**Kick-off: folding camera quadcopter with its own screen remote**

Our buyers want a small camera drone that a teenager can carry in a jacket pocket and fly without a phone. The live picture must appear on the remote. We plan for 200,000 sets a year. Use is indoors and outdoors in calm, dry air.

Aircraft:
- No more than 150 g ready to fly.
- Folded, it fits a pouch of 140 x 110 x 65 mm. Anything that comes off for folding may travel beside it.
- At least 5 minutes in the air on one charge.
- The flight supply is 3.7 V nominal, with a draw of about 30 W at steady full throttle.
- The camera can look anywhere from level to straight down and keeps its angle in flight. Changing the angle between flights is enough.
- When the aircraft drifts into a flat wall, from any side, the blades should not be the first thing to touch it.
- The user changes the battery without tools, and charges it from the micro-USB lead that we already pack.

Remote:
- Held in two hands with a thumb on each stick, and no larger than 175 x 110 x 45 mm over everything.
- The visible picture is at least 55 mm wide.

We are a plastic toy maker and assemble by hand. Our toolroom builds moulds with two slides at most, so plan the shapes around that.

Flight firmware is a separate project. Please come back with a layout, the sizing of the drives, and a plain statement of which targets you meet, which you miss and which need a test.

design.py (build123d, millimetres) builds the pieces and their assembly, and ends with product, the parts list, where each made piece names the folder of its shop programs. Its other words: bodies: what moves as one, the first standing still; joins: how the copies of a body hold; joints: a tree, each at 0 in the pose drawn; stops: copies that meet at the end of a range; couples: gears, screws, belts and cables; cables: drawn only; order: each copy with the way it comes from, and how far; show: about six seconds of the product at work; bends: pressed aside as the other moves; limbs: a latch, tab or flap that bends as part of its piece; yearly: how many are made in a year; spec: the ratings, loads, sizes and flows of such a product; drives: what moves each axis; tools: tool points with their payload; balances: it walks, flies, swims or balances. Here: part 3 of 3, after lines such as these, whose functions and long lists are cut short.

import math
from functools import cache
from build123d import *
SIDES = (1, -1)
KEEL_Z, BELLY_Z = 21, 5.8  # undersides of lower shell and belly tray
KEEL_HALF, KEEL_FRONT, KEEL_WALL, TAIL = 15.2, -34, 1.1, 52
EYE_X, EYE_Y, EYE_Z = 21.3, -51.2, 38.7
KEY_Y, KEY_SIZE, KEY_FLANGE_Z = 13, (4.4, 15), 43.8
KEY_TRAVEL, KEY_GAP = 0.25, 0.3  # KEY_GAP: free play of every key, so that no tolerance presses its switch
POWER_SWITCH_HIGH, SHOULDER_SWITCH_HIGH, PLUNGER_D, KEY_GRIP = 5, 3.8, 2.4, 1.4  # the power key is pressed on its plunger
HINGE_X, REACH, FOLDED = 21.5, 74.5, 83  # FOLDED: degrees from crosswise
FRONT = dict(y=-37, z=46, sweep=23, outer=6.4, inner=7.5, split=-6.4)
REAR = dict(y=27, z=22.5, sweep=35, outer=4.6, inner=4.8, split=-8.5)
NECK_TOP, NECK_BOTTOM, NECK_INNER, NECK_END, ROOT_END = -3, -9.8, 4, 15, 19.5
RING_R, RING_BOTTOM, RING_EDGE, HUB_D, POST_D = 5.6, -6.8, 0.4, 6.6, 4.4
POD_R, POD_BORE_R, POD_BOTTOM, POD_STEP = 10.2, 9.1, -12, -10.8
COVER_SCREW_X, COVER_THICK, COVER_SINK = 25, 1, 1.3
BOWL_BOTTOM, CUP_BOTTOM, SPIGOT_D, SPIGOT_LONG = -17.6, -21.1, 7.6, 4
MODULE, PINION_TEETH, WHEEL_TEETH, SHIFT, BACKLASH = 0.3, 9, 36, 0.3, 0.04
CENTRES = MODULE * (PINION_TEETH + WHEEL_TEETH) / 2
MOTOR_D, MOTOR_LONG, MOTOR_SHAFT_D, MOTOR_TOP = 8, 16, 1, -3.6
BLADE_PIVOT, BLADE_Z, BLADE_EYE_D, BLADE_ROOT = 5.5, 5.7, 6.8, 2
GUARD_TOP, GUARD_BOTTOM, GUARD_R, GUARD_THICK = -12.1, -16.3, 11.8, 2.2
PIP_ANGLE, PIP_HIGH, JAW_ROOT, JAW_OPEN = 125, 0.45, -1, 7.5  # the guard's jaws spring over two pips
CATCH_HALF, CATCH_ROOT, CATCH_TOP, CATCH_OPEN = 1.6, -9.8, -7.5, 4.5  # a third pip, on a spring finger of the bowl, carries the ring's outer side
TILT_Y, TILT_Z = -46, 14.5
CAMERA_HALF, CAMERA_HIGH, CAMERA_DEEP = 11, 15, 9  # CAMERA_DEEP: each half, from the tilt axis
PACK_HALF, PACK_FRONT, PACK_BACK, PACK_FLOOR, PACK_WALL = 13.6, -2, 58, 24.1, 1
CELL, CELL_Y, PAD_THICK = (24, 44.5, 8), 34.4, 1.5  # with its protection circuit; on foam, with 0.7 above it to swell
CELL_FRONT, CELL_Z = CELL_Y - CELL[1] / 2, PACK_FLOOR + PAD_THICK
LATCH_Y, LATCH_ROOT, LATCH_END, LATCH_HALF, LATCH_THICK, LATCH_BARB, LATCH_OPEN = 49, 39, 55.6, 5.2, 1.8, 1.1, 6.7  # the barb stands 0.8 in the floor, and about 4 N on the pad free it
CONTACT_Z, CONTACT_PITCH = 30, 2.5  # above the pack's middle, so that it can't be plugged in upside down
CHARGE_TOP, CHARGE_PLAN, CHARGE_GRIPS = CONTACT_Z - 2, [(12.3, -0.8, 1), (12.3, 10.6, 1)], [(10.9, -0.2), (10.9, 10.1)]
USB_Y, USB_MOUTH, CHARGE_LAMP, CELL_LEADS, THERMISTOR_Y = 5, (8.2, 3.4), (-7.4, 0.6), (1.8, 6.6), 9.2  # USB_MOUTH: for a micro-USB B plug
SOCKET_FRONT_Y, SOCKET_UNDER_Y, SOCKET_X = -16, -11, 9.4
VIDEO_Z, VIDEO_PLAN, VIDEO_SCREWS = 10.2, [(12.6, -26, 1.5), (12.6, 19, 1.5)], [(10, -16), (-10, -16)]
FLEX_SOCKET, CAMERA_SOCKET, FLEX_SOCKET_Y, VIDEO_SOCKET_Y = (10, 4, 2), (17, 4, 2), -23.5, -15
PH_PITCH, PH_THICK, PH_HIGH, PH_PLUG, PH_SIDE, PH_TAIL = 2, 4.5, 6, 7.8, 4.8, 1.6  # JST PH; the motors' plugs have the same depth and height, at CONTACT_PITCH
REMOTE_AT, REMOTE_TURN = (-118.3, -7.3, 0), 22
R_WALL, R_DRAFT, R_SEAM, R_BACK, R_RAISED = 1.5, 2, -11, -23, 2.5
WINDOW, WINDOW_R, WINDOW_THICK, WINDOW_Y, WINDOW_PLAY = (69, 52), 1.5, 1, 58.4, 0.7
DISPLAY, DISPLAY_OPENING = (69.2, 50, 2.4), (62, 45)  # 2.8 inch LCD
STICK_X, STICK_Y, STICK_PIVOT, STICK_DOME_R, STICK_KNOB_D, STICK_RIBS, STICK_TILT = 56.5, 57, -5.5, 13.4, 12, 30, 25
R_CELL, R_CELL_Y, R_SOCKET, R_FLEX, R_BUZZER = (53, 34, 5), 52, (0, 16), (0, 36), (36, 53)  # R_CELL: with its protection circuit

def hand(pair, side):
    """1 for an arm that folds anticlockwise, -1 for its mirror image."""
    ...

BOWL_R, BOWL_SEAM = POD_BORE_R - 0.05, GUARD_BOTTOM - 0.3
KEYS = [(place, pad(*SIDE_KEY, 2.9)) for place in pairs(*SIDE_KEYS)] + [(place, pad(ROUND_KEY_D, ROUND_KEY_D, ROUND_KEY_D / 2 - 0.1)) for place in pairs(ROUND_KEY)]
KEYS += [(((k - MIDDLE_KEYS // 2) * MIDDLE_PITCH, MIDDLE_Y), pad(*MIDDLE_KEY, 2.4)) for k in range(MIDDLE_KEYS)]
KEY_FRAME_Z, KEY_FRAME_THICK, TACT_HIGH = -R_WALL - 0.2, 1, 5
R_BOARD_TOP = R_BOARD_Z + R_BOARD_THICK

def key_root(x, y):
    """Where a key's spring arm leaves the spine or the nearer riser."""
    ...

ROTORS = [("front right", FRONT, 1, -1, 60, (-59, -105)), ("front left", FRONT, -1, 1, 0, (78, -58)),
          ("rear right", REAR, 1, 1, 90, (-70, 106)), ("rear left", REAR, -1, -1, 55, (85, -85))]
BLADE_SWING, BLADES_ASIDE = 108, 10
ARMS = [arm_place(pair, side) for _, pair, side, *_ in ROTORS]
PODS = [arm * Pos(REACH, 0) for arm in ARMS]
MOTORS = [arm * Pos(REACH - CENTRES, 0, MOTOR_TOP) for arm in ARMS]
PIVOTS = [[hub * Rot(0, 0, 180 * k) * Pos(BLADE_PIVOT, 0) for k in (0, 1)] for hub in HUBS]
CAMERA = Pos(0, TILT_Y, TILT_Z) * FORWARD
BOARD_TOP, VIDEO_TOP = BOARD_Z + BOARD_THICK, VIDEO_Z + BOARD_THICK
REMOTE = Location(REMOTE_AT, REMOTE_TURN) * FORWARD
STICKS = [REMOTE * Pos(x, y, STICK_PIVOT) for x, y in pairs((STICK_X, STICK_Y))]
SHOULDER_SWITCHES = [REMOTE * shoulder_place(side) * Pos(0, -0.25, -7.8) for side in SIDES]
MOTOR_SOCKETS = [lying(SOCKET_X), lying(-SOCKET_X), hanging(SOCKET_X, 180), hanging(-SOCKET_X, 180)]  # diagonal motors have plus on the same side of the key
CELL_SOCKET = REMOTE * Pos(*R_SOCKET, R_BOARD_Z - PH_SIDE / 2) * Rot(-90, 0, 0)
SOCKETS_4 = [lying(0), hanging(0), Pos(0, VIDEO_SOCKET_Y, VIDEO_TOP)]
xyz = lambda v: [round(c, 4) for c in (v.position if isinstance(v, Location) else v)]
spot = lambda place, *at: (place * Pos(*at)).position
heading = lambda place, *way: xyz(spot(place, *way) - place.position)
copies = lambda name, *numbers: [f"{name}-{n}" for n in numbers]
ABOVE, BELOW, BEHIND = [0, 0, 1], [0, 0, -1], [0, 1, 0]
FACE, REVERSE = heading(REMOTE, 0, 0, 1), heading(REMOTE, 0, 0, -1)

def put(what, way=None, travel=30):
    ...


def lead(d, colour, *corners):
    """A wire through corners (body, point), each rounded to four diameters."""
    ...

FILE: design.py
def motor_leads(k):
    name, pair, side, spin, *_ = ROTORS[k]
    way, motor_x, end_cap, level = hand(pair, side), REACH - CENTRES, MOTOR_TOP - MOTOR_LONG, (NECK_BOTTOM + RING_BOTTOM) / 2
    for off, colour in zip((0.42, -0.42), ("red", "blue") if spin > 0 else ("white", "black")):  # plus first; the spur stage turns each rotor against its motor
        in_arm = [(motor_x - 4.6, 0, end_cap), (motor_x - 4.9, 0, level), (COVER_SCREW_X + 8, 2.7, level), (COVER_SCREW_X - 3, 2.7, level), (NECK_END, 1.5, level), (9, 1.5, level), (2.2, 4.4, level), (-1.5, 4.4, level)]
        x, z, end = SOCKET_X + math.copysign(CONTACT_PITCH / 2, off), pair["z"] + level, spot(MOTOR_SOCKETS[k], 0, 0, PH_PLUG)
        if pair is FRONT:  # each pair has a slack loop inside the fuselage
            in_body = [(17, -31.6 + off, z), (x, -33.6, z), (x, -33.6, 31), (x, -28.4, 31), (x, -28.4, end.Z)]
        else:
            in_body = [(18, 21.6 - off, z), (x + 1, 21.6 - off, z), (x - 6.5, 12, z + 4.5), (x, 2, z + 0.5), (x, end.Y, z + 0.5)]
        wire = lead(0.8, colour, *((f"{name} arm", spot(ARMS[k], a, way * (b + off), c)) for a, b, c in in_arm), *(("frame", Vector(side * a, b, c)) for a, b, c in in_body + [(x, end.Y, end.Z)]))
        # out of the motor's end cap, and round its edge in the socket's slot
        wire["through"][:0] = [[f"{name} arm", xyz(spot(ARMS[k], motor_x - back, way * off, end_cap - down)), run] for back, down, run in ((1.6, 0, BELOW), (3.1, 1.05, heading(ARMS[k], -1, 0, 0)))]
        yield wire


def other_leads():
    eye_plug, flight_plug, video_plug = (spot(place, 0, 0, PH_PLUG) for place in SOCKETS_4)
    cell_plug = spot(REMOTE.inverse() * CELL_SOCKET, 0, 0, PH_PLUG)
    frame = lambda *points: (("frame", Vector(p)) for p in points)
    pack = lambda *points: (("battery", Vector(p)) for p in points)
    remote = lambda *points: (("remote", spot(REMOTE, *p)) for p in points)
    for side in SIDES:
        for dz, x, low, colour in ((1.25, 1, 38.3, "red"), (-1.25, 3, 37.3, "black")):
            way = [(EYE_X, EYE_Y + 4, EYE_Z + dz), (EYE_X, EYE_Y + 6.6, EYE_Z + dz), (15, EYE_Y + 7.2, low), (x, EYE_Y + 9.5, low), (x, eye_plug.Y - 4, eye_plug.Z), (x, eye_plug.Y, eye_plug.Z)]
            yield lead(0.4, colour, *frame(*((side * a, b, c) for a, b, c in way)))
    loop = [(video_plug.Y, video_plug.Z), (video_plug.Y, 23), (-30, 23), (-30, 29), (-22, 29), (-17, 24), (flight_plug.Y, 24), (flight_plug.Y, flight_plug.Z)]
    for k, colour in enumerate(("red", "black", "yellow", "white")):  # long enough to plug in with the tray open
        yield lead(0.7, colour, *frame(*(((k - 1.5) * PH_PITCH, y, z) for y, z in loop)))
    for side, colour in zip(SIDES, ("red", "black")):
        x, z = side * CELL_LEADS[0], CELL_Z + CELL[2] - 1
        yield lead(1.4, colour, *pack((x, CELL_FRONT, z), (x, CELL_LEADS[1], z), (x, CELL_LEADS[1], CHARGE_TOP)))
        x, end, z = side * PH_PITCH / 2, -R_CELL[0] / 2, R_BACK + R_WALL + R_CELL[2] / 2
        out, home = end - 7 + x, cell_plug.Y + 6.5 + x / 2  # long enough to plug in with the remote open
        yield lead(0.8, colour, *remote((end, R_CELL_Y - x, z), (out, R_CELL_Y - x, z), (out, home, cell_plug.Z), (x, home, cell_plug.Z), (x, cell_plug.Y, cell_plug.Z)))
    yield lead(0.5, "white", *pack((0, CELL_FRONT, CHARGE_TOP + 3.2), (0, THERMISTOR_Y, CHARGE_TOP + 3.2), (0, THERMISTOR_Y, CHARGE_TOP)))
    slot, socket, top = TILT_Z, FLEX_SOCKET_Y - FLEX_SOCKET[1] / 2, KEEL_Z - 1
    folds = [(KEEL_FRONT + 0.4, top), (socket - 6, top), (socket - 6, VIDEO_Z - 1), (socket - 4, VIDEO_Z - 1), (socket - 4, top - 2), (socket - 2, top - 2), (socket - 2, VIDEO_TOP + 1), (socket, VIDEO_TOP + 1)]
    yield lead(0.2, "#b0651c", ("camera", Vector(0, TILT_Y - 1, slot)), ("camera", Vector(0, TILT_Y + CAMERA_DEEP + 1.6, slot)), *frame(*((0, y, z) for y, z in folds)))
    edge, back = WINDOW_Y - DISPLAY[1] / 2, 0.4 - R_WALL - DISPLAY[2]
    folds = [(edge, back), (edge - 3, back), (edge - 3, back - 2), (edge + 12, back - 2), (edge + 12, back - 5), (edge - 3, back - 5), (edge - 3, R_BOARD_TOP + 1), (R_FLEX[1] - FLEX_SOCKET[1] / 2, R_BOARD_TOP + 1)]
    yield lead(0.2, "#b0651c", *remote(*((0, y, z) for y, z in folds)))


REMOTE_AWAY, PACK_OUT = 150, 60
GREY, BLACK = "#d6d6d3 plastic", "#232326 plastic"
made = lambda name, material, finish, **more: {name: {"folder": name.lower().replace(" ", "_"), "material": material, "finish": finish, **more}}
MOTOR = "coreless motor 8 x 16, 3.7 V 1.9 A, 1.2 mN m at 33000 rpm, knurled 1 mm shaft ordered 2.1 long, AWG 26 leads"
STICK = "thumb stick, two 10 k potentiometers, spring centred, splined 4 mm lever"
SWITCH = "tact switch 4.5 x 4.5 x {}, 12 V 50 mA, with its return dome"
CONTACTS = "2 round 1 mm contacts at 2.5 mm, 10 A, 15 A for 10 s"
pieces = {}
for name in ("Lower shell", "Canopy", "Nose", "Belly tray", "Battery case", "Battery lid", "Camera front", "Camera back", "Front arm right", "Front arm left",
             "Rear arm right", "Rear arm left", "Front cover right", "Front cover left", "Rear cover", "Leg"):
    pieces |= made(name, "ABS", GREY)
for name in ("Power key", "Hub", "Hub cap", "Remote front", "Remote back", "Top bar", "Key frame", "Shoulder key", "Stick cap"):
    pieces |= made(name, "ABS", BLACK)
for name in ("Blade clockwise", "Blade anticlockwise", "Guard"):
    pieces |= made(name, "PP", BLACK)
for name, finish in (("Flight board", "green plastic"), ("Video board", "green plastic"), ("Charge board", "green plastic"), ("Remote board", "black plastic")):
    pieces |= made(name, "FR4", finish)
pieces |= made("Click spring", "acetal (POM)", "white plastic", flexible=True) | made("Gear wheel", "acetal (POM)", "white plastic") | made("Pinion", "PA6", "#e0a020 plastic")
pieces |= made("Pivot cap", "acetal (POM)", GREY) | made("Rotor shaft", "stainless steel 420", "stainless steel") | made("Window", "acrylic", "#060608 plastic")
pieces |= made("Cell pad", "foam", "black foam")
for size, names in (("1.4x4", ("Blade", "Cover", "Pod", "Tail", "Board", "Camera")), ("1.7x8", ("Hinge", "Bar")), ("1.7x5", ("Tray", "Remote board")), ("2.2x6.5", ("Remote",))):
    pieces |= {f"{name} screw": {"bought": f"TAPPING {size}", "finish": "blackened steel"} for name in names}
pieces |= {
    "Motor": {"bought": MOTOR, "material": "steel", "finish": "nickel", "grams": 3.7},
    "Motor shaft": {"bought": MOTOR, "material": "steel", "finish": "steel", "grams": 0.1},
    "Bush": {"bought": "flanged oil-filled sintered bronze bush 1.5 x 3 x 1.9", "material": "sintered bronze", "finish": "bronze", "grams": 0.08},
    "Friction ring": {"bought": "ORING 6x1.5", "material": "rubber NBR", "finish": "black rubber"},
    "Eye lamp": {"bought": "LED 3", "finish": "#3a2020 plastic"},
    "Camera module": {"bought": "OV3660 camera module, 3 megapixels with JPEG encoder, on a 24-way flex, 2.8 V 0.2 W", "finish": "#08080a plastic", "grams": 0.7},
    "Flight cell": {"bought": "lithium polymer cell 802442, 3.7 V 650 mAh 25C, with protection circuit and thermistor", "finish": "aluminium", "grams": 16},
    "Remote cell": {"bought": "lithium polymer cell 503450, 3.7 V 900 mAh, with protection circuit and thermistor", "finish": "aluminium", "grams": 17},
    "Battery header": {"bought": f"battery header, {CONTACTS}", "finish": "black plastic", "grams": 0.4},
    "Battery socket": {"bought": f"battery socket, {CONTACTS}", "finish": "black plastic", "grams": 0.3},
    "Power switch": {"bought": SWITCH.format(POWER_SWITCH_HIGH), "finish": "steel", "grams": 0.12},
    "Power switch plunger": {"bought": SWITCH.format(POWER_SWITCH_HIGH), "finish": "black plastic", "grams": 0.01},
    "Shoulder switch": {"bought": f"right-angle {SWITCH.format(SHOULDER_SWITCH_HIGH)}", "finish": "steel", "grams": 0.2},
    "Shoulder switch plunger": {"bought": f"right-angle {SWITCH.format(SHOULDER_SWITCH_HIGH)}", "finish": "black plastic", "grams": 0.01},
    "Motor socket": {"bought": f"keyed power socket, top entry, {CONTACTS}", "finish": "white plastic", "grams": 0.18},
    "Motor side socket": {"bought": f"keyed power socket, side entry, {CONTACTS}", "finish": "white plastic", "grams": 0.2},
    "Motor plug": {"bought": f"keyed power plug, {CONTACTS}", "finish": "white plastic", "grams": 0.18},
    "Two-way side socket": {"bought": "JST PH socket S2B-PH-K, 2 A", "finish": "white plastic", "grams": 0.15},
    "Two-way plug": {"bought": "JST PH plug, 2 ways, 2 A", "finish": "white plastic", "grams": 0.1},
    "Four-way socket": {"bought": "JST PH socket B4B-PH-K, 2 A", "finish": "white plastic", "grams": 0.22},
    "Four-way side socket": {"bought": "JST PH socket S4B-PH-K, 2 A", "finish": "white plastic", "grams": 0.26},
    "Four-way plug": {"bought": "JST PH plug, 4 ways, 2 A", "finish": "white plastic", "grams": 0.2},
    "Flex socket": {"bought": "FPC socket, 10 ways at 0.5 mm", "finish": "#e6dcc0 plastic", "grams": 0.1},
    "Camera socket": {"bought": "FPC socket, 24 ways at 0.5 mm", "finish": "#e6dcc0 plastic", "grams": 0.2},

    "Display": {"bought": "2.8 inch colour LCD with SPI on a flex, 3.3 V 0.3 W", "finish": "#050507 plastic", "grams": 17},
    "Stick": {"bought": STICK, "finish": "steel", "grams": 4},
    "Stick yoke": {"bought": STICK, "finish": "black plastic", "grams": 0.5},
    "Stick lever": {"bought": STICK, "finish": "black plastic", "grams": 0.3},
}

REMOTE_COPIES = ["Remote front-1", "Remote back-1", "Top bar-1", "Window-1", "Display-1", "Key frame-1", "Remote board-1", "Remote cell-1", "Two-way side socket-1", "Two-way plug-1", "Flex socket-1",
                 *(f"{name}-{n}" for name, count in (("Shoulder switch", 2), ("Stick", 2), ("Remote board screw", 6), ("Bar screw", 2), ("Remote screw", 4)) for n in range(1, count + 1))]
bodies = {"frame": ["Lower shell-1"], "camera": ["Camera front-1", "Camera back-1", "Camera module-1", *copies("Camera screw", 1, 2), *copies("Pivot cap", 1, 2), *copies("Friction ring", 1, 2)],
          "power key": ["Power key-1", "Power switch plunger-1"], "battery": ["Battery case-1", "Battery lid-1", "Battery socket-1", "Charge board-1", "Cell pad-1", "Flight cell-1"], "remote": REMOTE_COPIES}
KEY_RANGE = [-KEY_GAP, KEY_TRAVEL]
joints = [{"name": "camera tilt", "type": "hinge", "on": "frame", "moves": "camera", "at": xyz(CAMERA), "axis": [1, 0, 0], "range": [0, 90], "holds_by": ["Friction ring-1", "Belly tray-1"]},
          {"name": "power key", "type": "slide", "on": "frame", "moves": "power key", "at": [0, KEY_Y, KEY_FLANGE_Z], "axis": BELOW, "range": [0, KEY_TRAVEL], "holds_by": ["Power switch-1", "Power switch plunger-1"]},
          {"name": "battery", "type": "slide", "on": "frame", "moves": "battery", "at": [0, CELL_Y, CONTACT_Z], "axis": BEHIND, "range": [0, PACK_OUT],
           "comes_out": True, "holds_by": ["Battery case-1", "Lower shell-1"], "after": {"battery latch": LATCH_OPEN}},
          {"name": "remote", "type": "slide", "on": "frame", "moves": "remote", "at": list(REMOTE_AT), "axis": [-1, 0, 0], "range": [0, REMOTE_AWAY], "loose": True}]
limbs = [{"name": "battery latch", "of": "Battery case-1", "box": [[-LATCH_HALF - 0.5, LATCH_ROOT, KEEL_Z - 0.5], [LATCH_HALF + 0.5, LATCH_END + 0.5, PACK_FLOOR + 0.2]],
          "at": [0, LATCH_ROOT, PACK_FLOOR - LATCH_THICK / 2], "axis": [1, 0, 0], "range": [0, LATCH_OPEN]}]
stops = [{"joint": "camera tilt", "at": 0, "between": ["Camera back-1", "Belly tray-1"]}, {"joint": "camera tilt", "at": 90, "between": ["Camera front-1", "Belly tray-1"]},
         {"joint": "power key", "at": KEY_TRAVEL, "between": ["Power switch plunger-1", "Power switch-1"]}]
joins = [["Power key-1", "Power switch plunger-1", "press"], ["Camera module-1", "Camera front-1", "glue"], ["Battery lid-1", "Battery case-1", "weld"],  # by ultrasound
         ["Key frame-1", "Remote front-1", "press"]]  # on nine pegs; the switches under it trap it there
joins += [[*pair, "glue"] for pair in (("Flight cell-1", "Cell pad-1"), ("Cell pad-1", "Battery case-1"), ("Remote cell-1", "Remote back-1"), ("Window-1", "Remote front-1"), ("Display-1", "Remote front-1"))]  # double-sided tape
SOCKET_OF = {"Motor plug": [*copies("Motor side socket", 1, 2), *copies("Motor socket", 1, 2)], "Two-way plug": ["Two-way side socket-1"], "Four-way plug": ["Four-way side socket-1", *copies("Four-way socket", 1, 2)]}
ON_TOP, UNDER = [*copies("Motor side socket", 1, 2), "Four-way side socket-1"], ["Battery header-1", *copies("Motor socket", 1, 2), "Four-way socket-1"]
ON_BOARD = {"Flight board-1": ["Power switch-1", *ON_TOP, *UNDER],
            "Video board-1": ["Four-way socket-2", "Camera socket-1"], "Charge board-1": ["Battery socket-1"],
            "Remote board-1": ["Two-way side socket-1", "Flex socket-1", *copies("Shoulder switch", 1, 2), *copies("Stick", 1, 2)]}
joins += [[part, board, "solder"] for board, parts in ON_BOARD.items() for part in parts]
joins += [[f"{plug}-{n}", socket, "press"] for plug, sockets in SOCKET_OF.items() for n, socket in enumerate(sockets, 1)]  # their own contacts and friction locks hold them
for n, name in ((1, "right shoulder key"), (2, "left shoulder key")):
    key, switch, plunger = (f"Shoulder {piece}-{n}" for piece in ("key", "switch", "switch plunger"))
    bodies[name] = [key, plunger]
    joins.append([key, plunger, "rests"])
    joints.append({"name": name, "type": "slide", "on": "remote", "moves": name, "at": xyz(spot(SHOULDER_SWITCHES[n - 1], 0, 0, 3)), "axis": heading(SHOULDER_SWITCHES[n - 1], 0, 0, -1),
                   "range": KEY_RANGE, "holds_by": [switch, plunger]})
    stops += [{"joint": name, "at": -KEY_GAP, "between": [key, "Remote front-1"]}, {"joint": name, "at": KEY_TRAVEL, "between": [plunger, switch]}]
joins += [[lamp, "Nose-1", "glue"] for lamp in copies("Eye lamp", 1, 2)] + [[cap, half, "snap"] for cap in copies("Pivot cap", 1, 2) for half in ("Camera front-1", "Camera back-1")]
for n, name in ((1, "right stick"), (2, "left stick")):
    joins.append([f"Stick cap-{n}", f"Stick lever-{n}", "press"])
    bodies |= {f"{name} yoke": [f"Stick yoke-{n}"], name: [f"Stick lever-{n}", f"Stick cap-{n}"]}
    joints += [{"name": f"{name} {way}", "type": "hinge", "on": on, "moves": moves, "at": xyz(STICKS[n - 1]), "axis": heading(REMOTE, *axis), "range": [-STICK_TILT, STICK_TILT], "holds_by": held}
               for way, on, moves, axis, held in (("along", "remote", f"{name} yoke", (1, 0, 0), [f"Stick-{n}", f"Stick yoke-{n}"]), ("across", f"{name} yoke", name, (0, 1, 0), [f"Stick yoke-{n}", f"Stick lever-{n}"]))]

couples, drives, bends, arm_groups, blades_out, stowed = [], [], [], [], {}, {FRONT["y"]: {}, REAR["y"]: {}}
FOLD = {f"{name} fold": pair["sweep"] + FOLDED for name, pair, *_ in ROTORS}
for k, (name, pair, side, spin, hub_heading, angles) in enumerate(ROTORS):
    n, front = k + 1, pair is FRONT
    arm = f"{name.replace(' ', ' arm ').capitalize()}-1"
    cover = arm.replace("arm", "cover") if front else f"Rear cover-{k - 1}"
    lower_bush, upper_bush = copies("Bush", 2 * k + 1, 2 * k + 2)
    blade_screws, pod_screws, spring = copies("Blade screw", 2 * k + 1, 2 * k + 2), copies("Pod screw", 2 * k + 1, 2 * k + 2), f"Click spring-{n}"
    blades = copies("Blade clockwise" if spin < 0 else "Blade anticlockwise", *((1, 2) if front else (3, 4)))
    motor, motor_shaft, pinion, wheel, shaft, hub, cap, cover_screw, guard, leg = (
        f"{piece}-{n}" for piece in ("Motor", "Motor shaft", "Pinion", "Gear wheel", "Rotor shaft", "Hub", "Hub cap", "Cover screw", "Guard", "Leg"))
    jaws, guard_off = {f"{name} jaw {j}": JAW_OPEN for j in (1, 2)}, 60 if front else 70
    sprung = {**jaws, f"{name} catch": CATCH_OPEN}
    # stowed: guard off, hub across the arm, both blades along it
    turn = (ARMS[k].orientation.Z + 90 - hub_heading + 90) % 180 - 90
    toward = 1 if math.sin(math.radians(hub_heading + turn - ARMS[k].orientation.Z)) > 0 else -1
    stowed[pair["y"]] |= {**sprung, f"{name} guard": guard_off, f"{name} rotor": round(spin * turn, 1)}
    for j, (angle, way) in enumerate(zip(angles, (toward, -toward))):
        stowed[pair["y"]][f"{name} blade {j + 1}"] = way * 90 - angle + hand(pair, side) * (0 if front else BLADES_ASIDE)
    bodies |= {f"{name} arm": [arm, cover, motor, lower_bush, upper_bush, cover_screw, *pod_screws] + [leg] * front, f"{name} motor": [motor_shaft, pinion],
               f"{name} rotor": [shaft, wheel, hub, cap, *blade_screws], f"{name} guard": [guard]}
    # the motor sits between crush ribs, pinion, wheel and hub on knurls; the leg is cemented with solvent
    joins += [[spring, "Lower shell-1" if front else "Belly tray-1", "press"], [cover, arm, "snap"], [motor, cover, "press"], [lower_bush, cover, "press"],
              [upper_bush, arm, "press"], [pinion, motor_shaft, "press"], [wheel, shaft, "press"], [hub, shaft, "press"]] + [[leg, cover, "glue"]] * front
    joints += [{"name": f"{name} fold", "type": "hinge", "on": "frame", "moves": f"{name} arm", "at": xyz(spot(ARMS[k], 0, 0, RING_BOTTOM)), "axis": [0, 0, hand(pair, side)],
                "range": [0, FOLD[f"{name} fold"]], "holds_by": [spring, arm]},
               {"name": f"{name} rotor", "type": "hinge", "on": f"{name} arm", "moves": f"{name} rotor", "at": xyz(PODS[k]), "axis": [0, 0, spin]},
               {"name": f"{name} motor", "type": "hinge", "on": f"{name} arm", "moves": f"{name} motor", "at": xyz(MOTORS[k]), "axis": [0, 0, spin]},
               {"name": f"{name} guard", "type": "slide", "on": f"{name} arm", "moves": f"{name} guard", "at": xyz(spot(PODS[k], 0, 0, GUARD_TOP)), "axis": BELOW, "range": [0, guard_off],
                "comes_out": True, "lifted": True, "holds_by": [guard, cover], "after": sprung}]
    limbs += [{"name": jaw, "of": guard, "box": [[-GUARD_R, min(0, way * 13), GUARD_BOTTOM - 1], [JAW_ROOT, max(0, way * 13), GUARD_TOP + 1]],
               "at": xyz(spot(PODS[k], JAW_ROOT, way * (POD_BORE_R + GUARD_R) / 2, GUARD_TOP)), "axis": [0, 0, -way], "range": [0, JAW_OPEN]} for jaw, way in zip(jaws, SIDES)]
    limbs.append({"name": f"{name} catch", "of": cover, "box": [[REACH + BOWL_R - 1.4, -CATCH_HALF - 0.4, BOWL_BOTTOM - 0.6], [REACH + POD_R, CATCH_HALF + 0.4, CATCH_ROOT]],
                  "at": xyz(spot(PODS[k], BOWL_R - 0.6, 0, CATCH_ROOT)), "axis": heading(PODS[k], 0, 1, 0), "range": [0, CATCH_OPEN]})
    stops += [{"joint": f"{name} fold", "at": 0, "between": [arm, "Canopy-1" if front else "Belly tray-1"]},
              {"joint": f"{name} fold", "at": FOLD[f"{name} fold"], "between": [arm, "Lower shell-1" if front else "Belly tray-1"]}]
    bends.append([spring, arm])
    couples.append({"follows": f"{name} motor", "drive": f"{name} rotor", "ratio": -WHEEL_TEETH / PINION_TEETH, "between": [pinion, wheel]})
    drives.append({"joint": f"{name} rotor", "by": [motor, motor_shaft], "rated": 0.0043, "peak": 0.008, "speed": 49200, "brake": False})  # 0.45 N of thrust
    for j, (blade, angle) in enumerate(zip(blades, angles)):  # the blades swing freely, and the spin pulls them out
        joint, ends = f"{name} blade {j + 1}", [-BLADE_SWING - angle, BLADE_SWING - angle]
        bodies[joint], blades_out[joint] = [blade], -angle
        joints.append({"name": joint, "type": "hinge", "on": f"{name} rotor", "moves": joint, "at": xyz(spot(PIVOTS[k][j], 0, 0, BLADE_Z)), "axis": ABOVE,
                       "range": ends, "holds_by": "load", "after": {f"{name} blade {2 - j}": -angles[1 - j]}})
        stops += [{"joint": joint, "at": end, "between": [blade, hub]} for end in ends]
    arm_groups.append([
        {"group": f"{name} motor", "steps": [put([motor, motor_shaft]), put(pinion, ABOVE, 5)]},
        {"group": f"{name} shaft", "steps": [put(wheel), put(shaft, BELOW, 20)]},
        {"group": f"{name} beam", "steps": [put(arm), put(upper_bush, BELOW, 15)]},
        {"group": f"{name} arm", "steps": [put(cover), put(lower_bush, ABOVE, 10), put(f"@{name} motor", ABOVE, 20), put(f"@{name} shaft", ABOVE, 15), put(f"@{name} beam", ABOVE, 25),
                                           put([cover_screw, *pod_screws], BELOW, 15), put(hub, ABOVE, 10), *[put(leg, BELOW, 10)] * front,  # the hub is pressed on over an anvil pin in the hollow spigot
                                           put(blades, ABOVE, 10), put(cap, ABOVE, 10), put(blade_screws, ABOVE, 10)]}])

for n, ((x, y), shape) in enumerate(KEYS, 1):  # each key dips on its spring arm until its switch closes
    root = Vector(*key_root(x, y), KEY_FRAME_Z - KEY_FRAME_THICK / 2)
    arm, (half_x, half_y, _) = Vector(x, y, root.Z) - root, shape[2]
    limbs.append({"name": f"remote key {n}", "of": "Key frame-1", "at": xyz(spot(REMOTE, *root)), "axis": heading(REMOTE, *Vector(0, 0, 1).cross(arm).normalized()),
                  "box": [[min(x - half_x - 0.3, root.X), min(y - half_y - 0.3, root.Y), R_BOARD_TOP], [max(x + half_x + 0.3, root.X), y + half_y + 0.3, 2]],
                  "range": [0, round(math.degrees((KEY_GAP + KEY_TRAVEL) / arm.length), 1)]})

for joint in joints:  # the rear arms fold first
    if joint["name"] in FOLD:
        joint["after"] = stowed[FRONT["y"]] | stowed[REAR["y"]] | {name: angle for name, angle in FOLD.items() if "rear" in name and "front" in joint["name"]}

order = [
    *(step for group in arm_groups for step in group),
    {"group": "flight board", "steps": [put("Flight board-1"), put(["Power switch-1", "Power switch plunger-1"], ABOVE, 10), put(ON_TOP, ABOVE, 10), put(UNDER, BELOW, 15)]},
    {"group": "video board", "steps": [put("Video board-1"), put(ON_BOARD["Video board-1"], ABOVE, 10)]},
    {"group": "camera", "steps": [put("Camera front-1"), put("Camera module-1", BEHIND, 15), put("Camera back-1", BEHIND, 15), put(copies("Camera screw", 1, 2), BEHIND, 15),
                                  put("Friction ring-1", [1, 0, 0], 5), put("Friction ring-2", [-1, 0, 0], 5)]},
    {"group": "belly", "steps": [put("Belly tray-1"), put("@video board", ABOVE), put(copies("Board screw", 5, 6), ABOVE, 20), put("Four-way plug-3", ABOVE, 15), put(copies("Click spring", 3, 4), ABOVE, 15),
                                 put("@camera", ABOVE, 20), put("Pivot cap-1", [1, 0, 0], 10), put("Pivot cap-2", [-1, 0, 0], 10)]},
    {"group": "nose", "steps": [put("Nose-1"), put(copies("Eye lamp", 1, 2), BEHIND, 10)]},
    {"group": "charge board", "steps": [put("Charge board-1"), put("Battery socket-1", ABOVE, 10)]},
    {"group": "battery", "steps": [put("Battery case-1"), put("Cell pad-1", ABOVE, 15), put("Flight cell-1", ABOVE, 15), put("@charge board", ABOVE, 15), put("Battery lid-1", ABOVE, 10)]},
    put("Lower shell-1"), put("@flight board", ABOVE), put(copies("Board screw", 1, 2, 3, 4), ABOVE, 20),
    put([*copies("Motor plug", 3, 4), "Four-way plug-2"], BELOW, 20),
    {"put": ["@rear right arm"], "from": BELOW, "travel": 40}, {"put": ["@rear left arm"], "from": BELOW, "travel": 40},
    put("@belly", BELOW), put([*copies("Hinge screw", 3, 4), *copies("Tray screw", 1, 2)], BELOW, 25),
    {"put": [*copies("Motor plug", 1, 2), "Four-way plug-1"], "path": [[0, -6, 0], [0, 0, 15]]},
    put(["@front right arm"], ABOVE, 50), put(["@front left arm"], ABOVE, 50), put(copies("Click spring", 1, 2), ABOVE, 15), put("@nose", ABOVE, 15),
    put("Power key-1", ABOVE, 15), put("Canopy-1", ABOVE, 25), put([*copies("Hinge screw", 1, 2), *copies("Tail screw", 1, 2)], BELOW, 35),
    put("@battery", BEHIND, 65), put(copies("Guard", 1, 2, 3, 4), BELOW, 40),
    {"group": "remote board", "steps": [put("Remote board-1"), *(put([f"Stick-{n}", f"Stick yoke-{n}", f"Stick lever-{n}"], FACE, 15) for n in (1, 2)),
                                        put("Flex socket-1", FACE, 10), *(put([f"Shoulder switch-{n}", f"Shoulder switch plunger-{n}"], FACE, 10) for n in (1, 2)),
                                        put("Two-way side socket-1", REVERSE, 10)]},
    {"group": "remote back", "steps": [put("Remote back-1"), put("Remote cell-1", FACE, 15)]},
    {"group": "remote", "steps": [put("Remote front-1"), put("Window-1", FACE, 10), put(["Display-1", "Key frame-1", *copies("Shoulder key", 1, 2)], REVERSE, 20), put("@remote board", REVERSE),
                                  put(copies("Remote board screw", *range(1, 7)), REVERSE, 10), put("Two-way plug-1", ABOVE, 8), put("@remote back", REVERSE, 20), put(copies("Remote screw", 1, 2, 3, 4), REVERSE, 20),
                                  put("Top bar-1", ABOVE, 20), put(copies("Bar screw", 1, 2), REVERSE, 20), put(copies("Stick cap", 1, 2), FACE, 20)]},
    put("@remote", ABOVE, 100),
]

turned = lambda turns: {f"{name} rotor": 360 * turns for name, *_ in ROTORS}
product = {
    "name": "Folding camera quadcopter with screen remote",
    "yearly": 200000,
    "pieces": pieces, "bodies": bodies, "joins": joins, "joints": joints, "stops": stops, "couples": couples, "drives": drives, "bends": bends, "limbs": limbs,
    "balances": True,  # it flies: 1.8 N of thrust on a charged cell, for 1.24 N of weight
    # Electrics
    # VBAT: flight cell (protected, 16 A), 3.7 V, 5 A in hover, 8.3 A at full throttle and 15 A in bursts, through the charge board, battery socket and header to the flight board's inner planes.
    # The pack is taken out and charged with 0.3 A through the micro-USB port in its side; its charge board reads the cell's thermistor and lights a lamp.
    # VSW: VBAT behind the pass transistor that the power key latches, 0.8 A, for the step-up converter.
    # 3.9 V, 0.6 A from that converter, for the eye lamps (150 ohm each, four-way plug 1) and the regulators of both boards, which so hold while the motors pull the cell down.
    # 3.0 V, 0.1 A on the flight board: controller, gyro and barometer (I2C), radio (SPI), current amplifiers, status lamps.
    # 3.3 V, 0.4 A on the video board, fed with the serial link by four-way plugs 2 and 3 (pin to like pin: 3.9 V, ground, TX, RX): Wi-Fi module, and with 2.8 V and 1.5 V the camera, which sends JPEG frames on an 8-bit bus in its flex.
    # Motors: each 1.9 A (3.5 A at peak torque, 4.9 A blocked) from VBAT through a 5 A low-side transistor with a diode and a 10 milliohm shunt, by a pair of leads through its arm's hinge to motor plugs 1 to 4 (10 A).
    # Seen from above, motors 1 and 4 turn anticlockwise (white is plus, on pin 1; black), and motors 2 and 3 clockwise (red is plus, on pin 2; blue).
    # There is no brake, encoder or fan. Firmware, which is no part of this design, reads each shunt through its amplifier (0.5 V for each ampere) and holds each motor to 3.5 A;
    # it opens the four transistors on a blocked rotor, the remote's stop key, a lost link or a crash.
    # Remote: its cell (protected, charged with 0.25 A from micro-USB, which has a TVS array) by two-way plug 1; 3.3 V, 0.5 A for module, radio, sticks, keys and the display on its flex.
    "cables": [wire for k in range(4) for wire in motor_leads(k)] + list(other_leads()),
    "order": order,
    "show": [{"move": {"remote": REMOTE_AWAY}, "seconds": 0.6},
             {"move": {"front right fold": 55, "front left fold": 55}, "seconds": 0.6}, {"move": {"front right fold": 0, "front left fold": 0}, "seconds": 0.5},
             {"move": {"rear right fold": 60, "rear left fold": 60}, "seconds": 0.6}, {"move": {"rear right fold": 0, "rear left fold": 0, "power key": KEY_TRAVEL}, "seconds": 0.5},
             {"move": {"power key": 0, "left stick along": -STICK_TILT, **blades_out, **turned(1)}, "seconds": 1}, {"light": True, "seconds": 0.1},
             {"move": {"camera tilt": 80, "right stick across": STICK_TILT, **turned(4)}, "seconds": 1.2, "steady": True},
             {"move": {"camera tilt": 0, "right stick across": -STICK_TILT, **turned(7)}, "seconds": 1.2, "steady": True}],
    "tools": [{"on": "Camera front-1", "at": xyz(spot(CAMERA, 0, 0, CAMERA_DEEP)), "payload_kg": 0}],
    "spec": {"grams": 108 + 150, "volts": 3.7, "watts": 30},
}
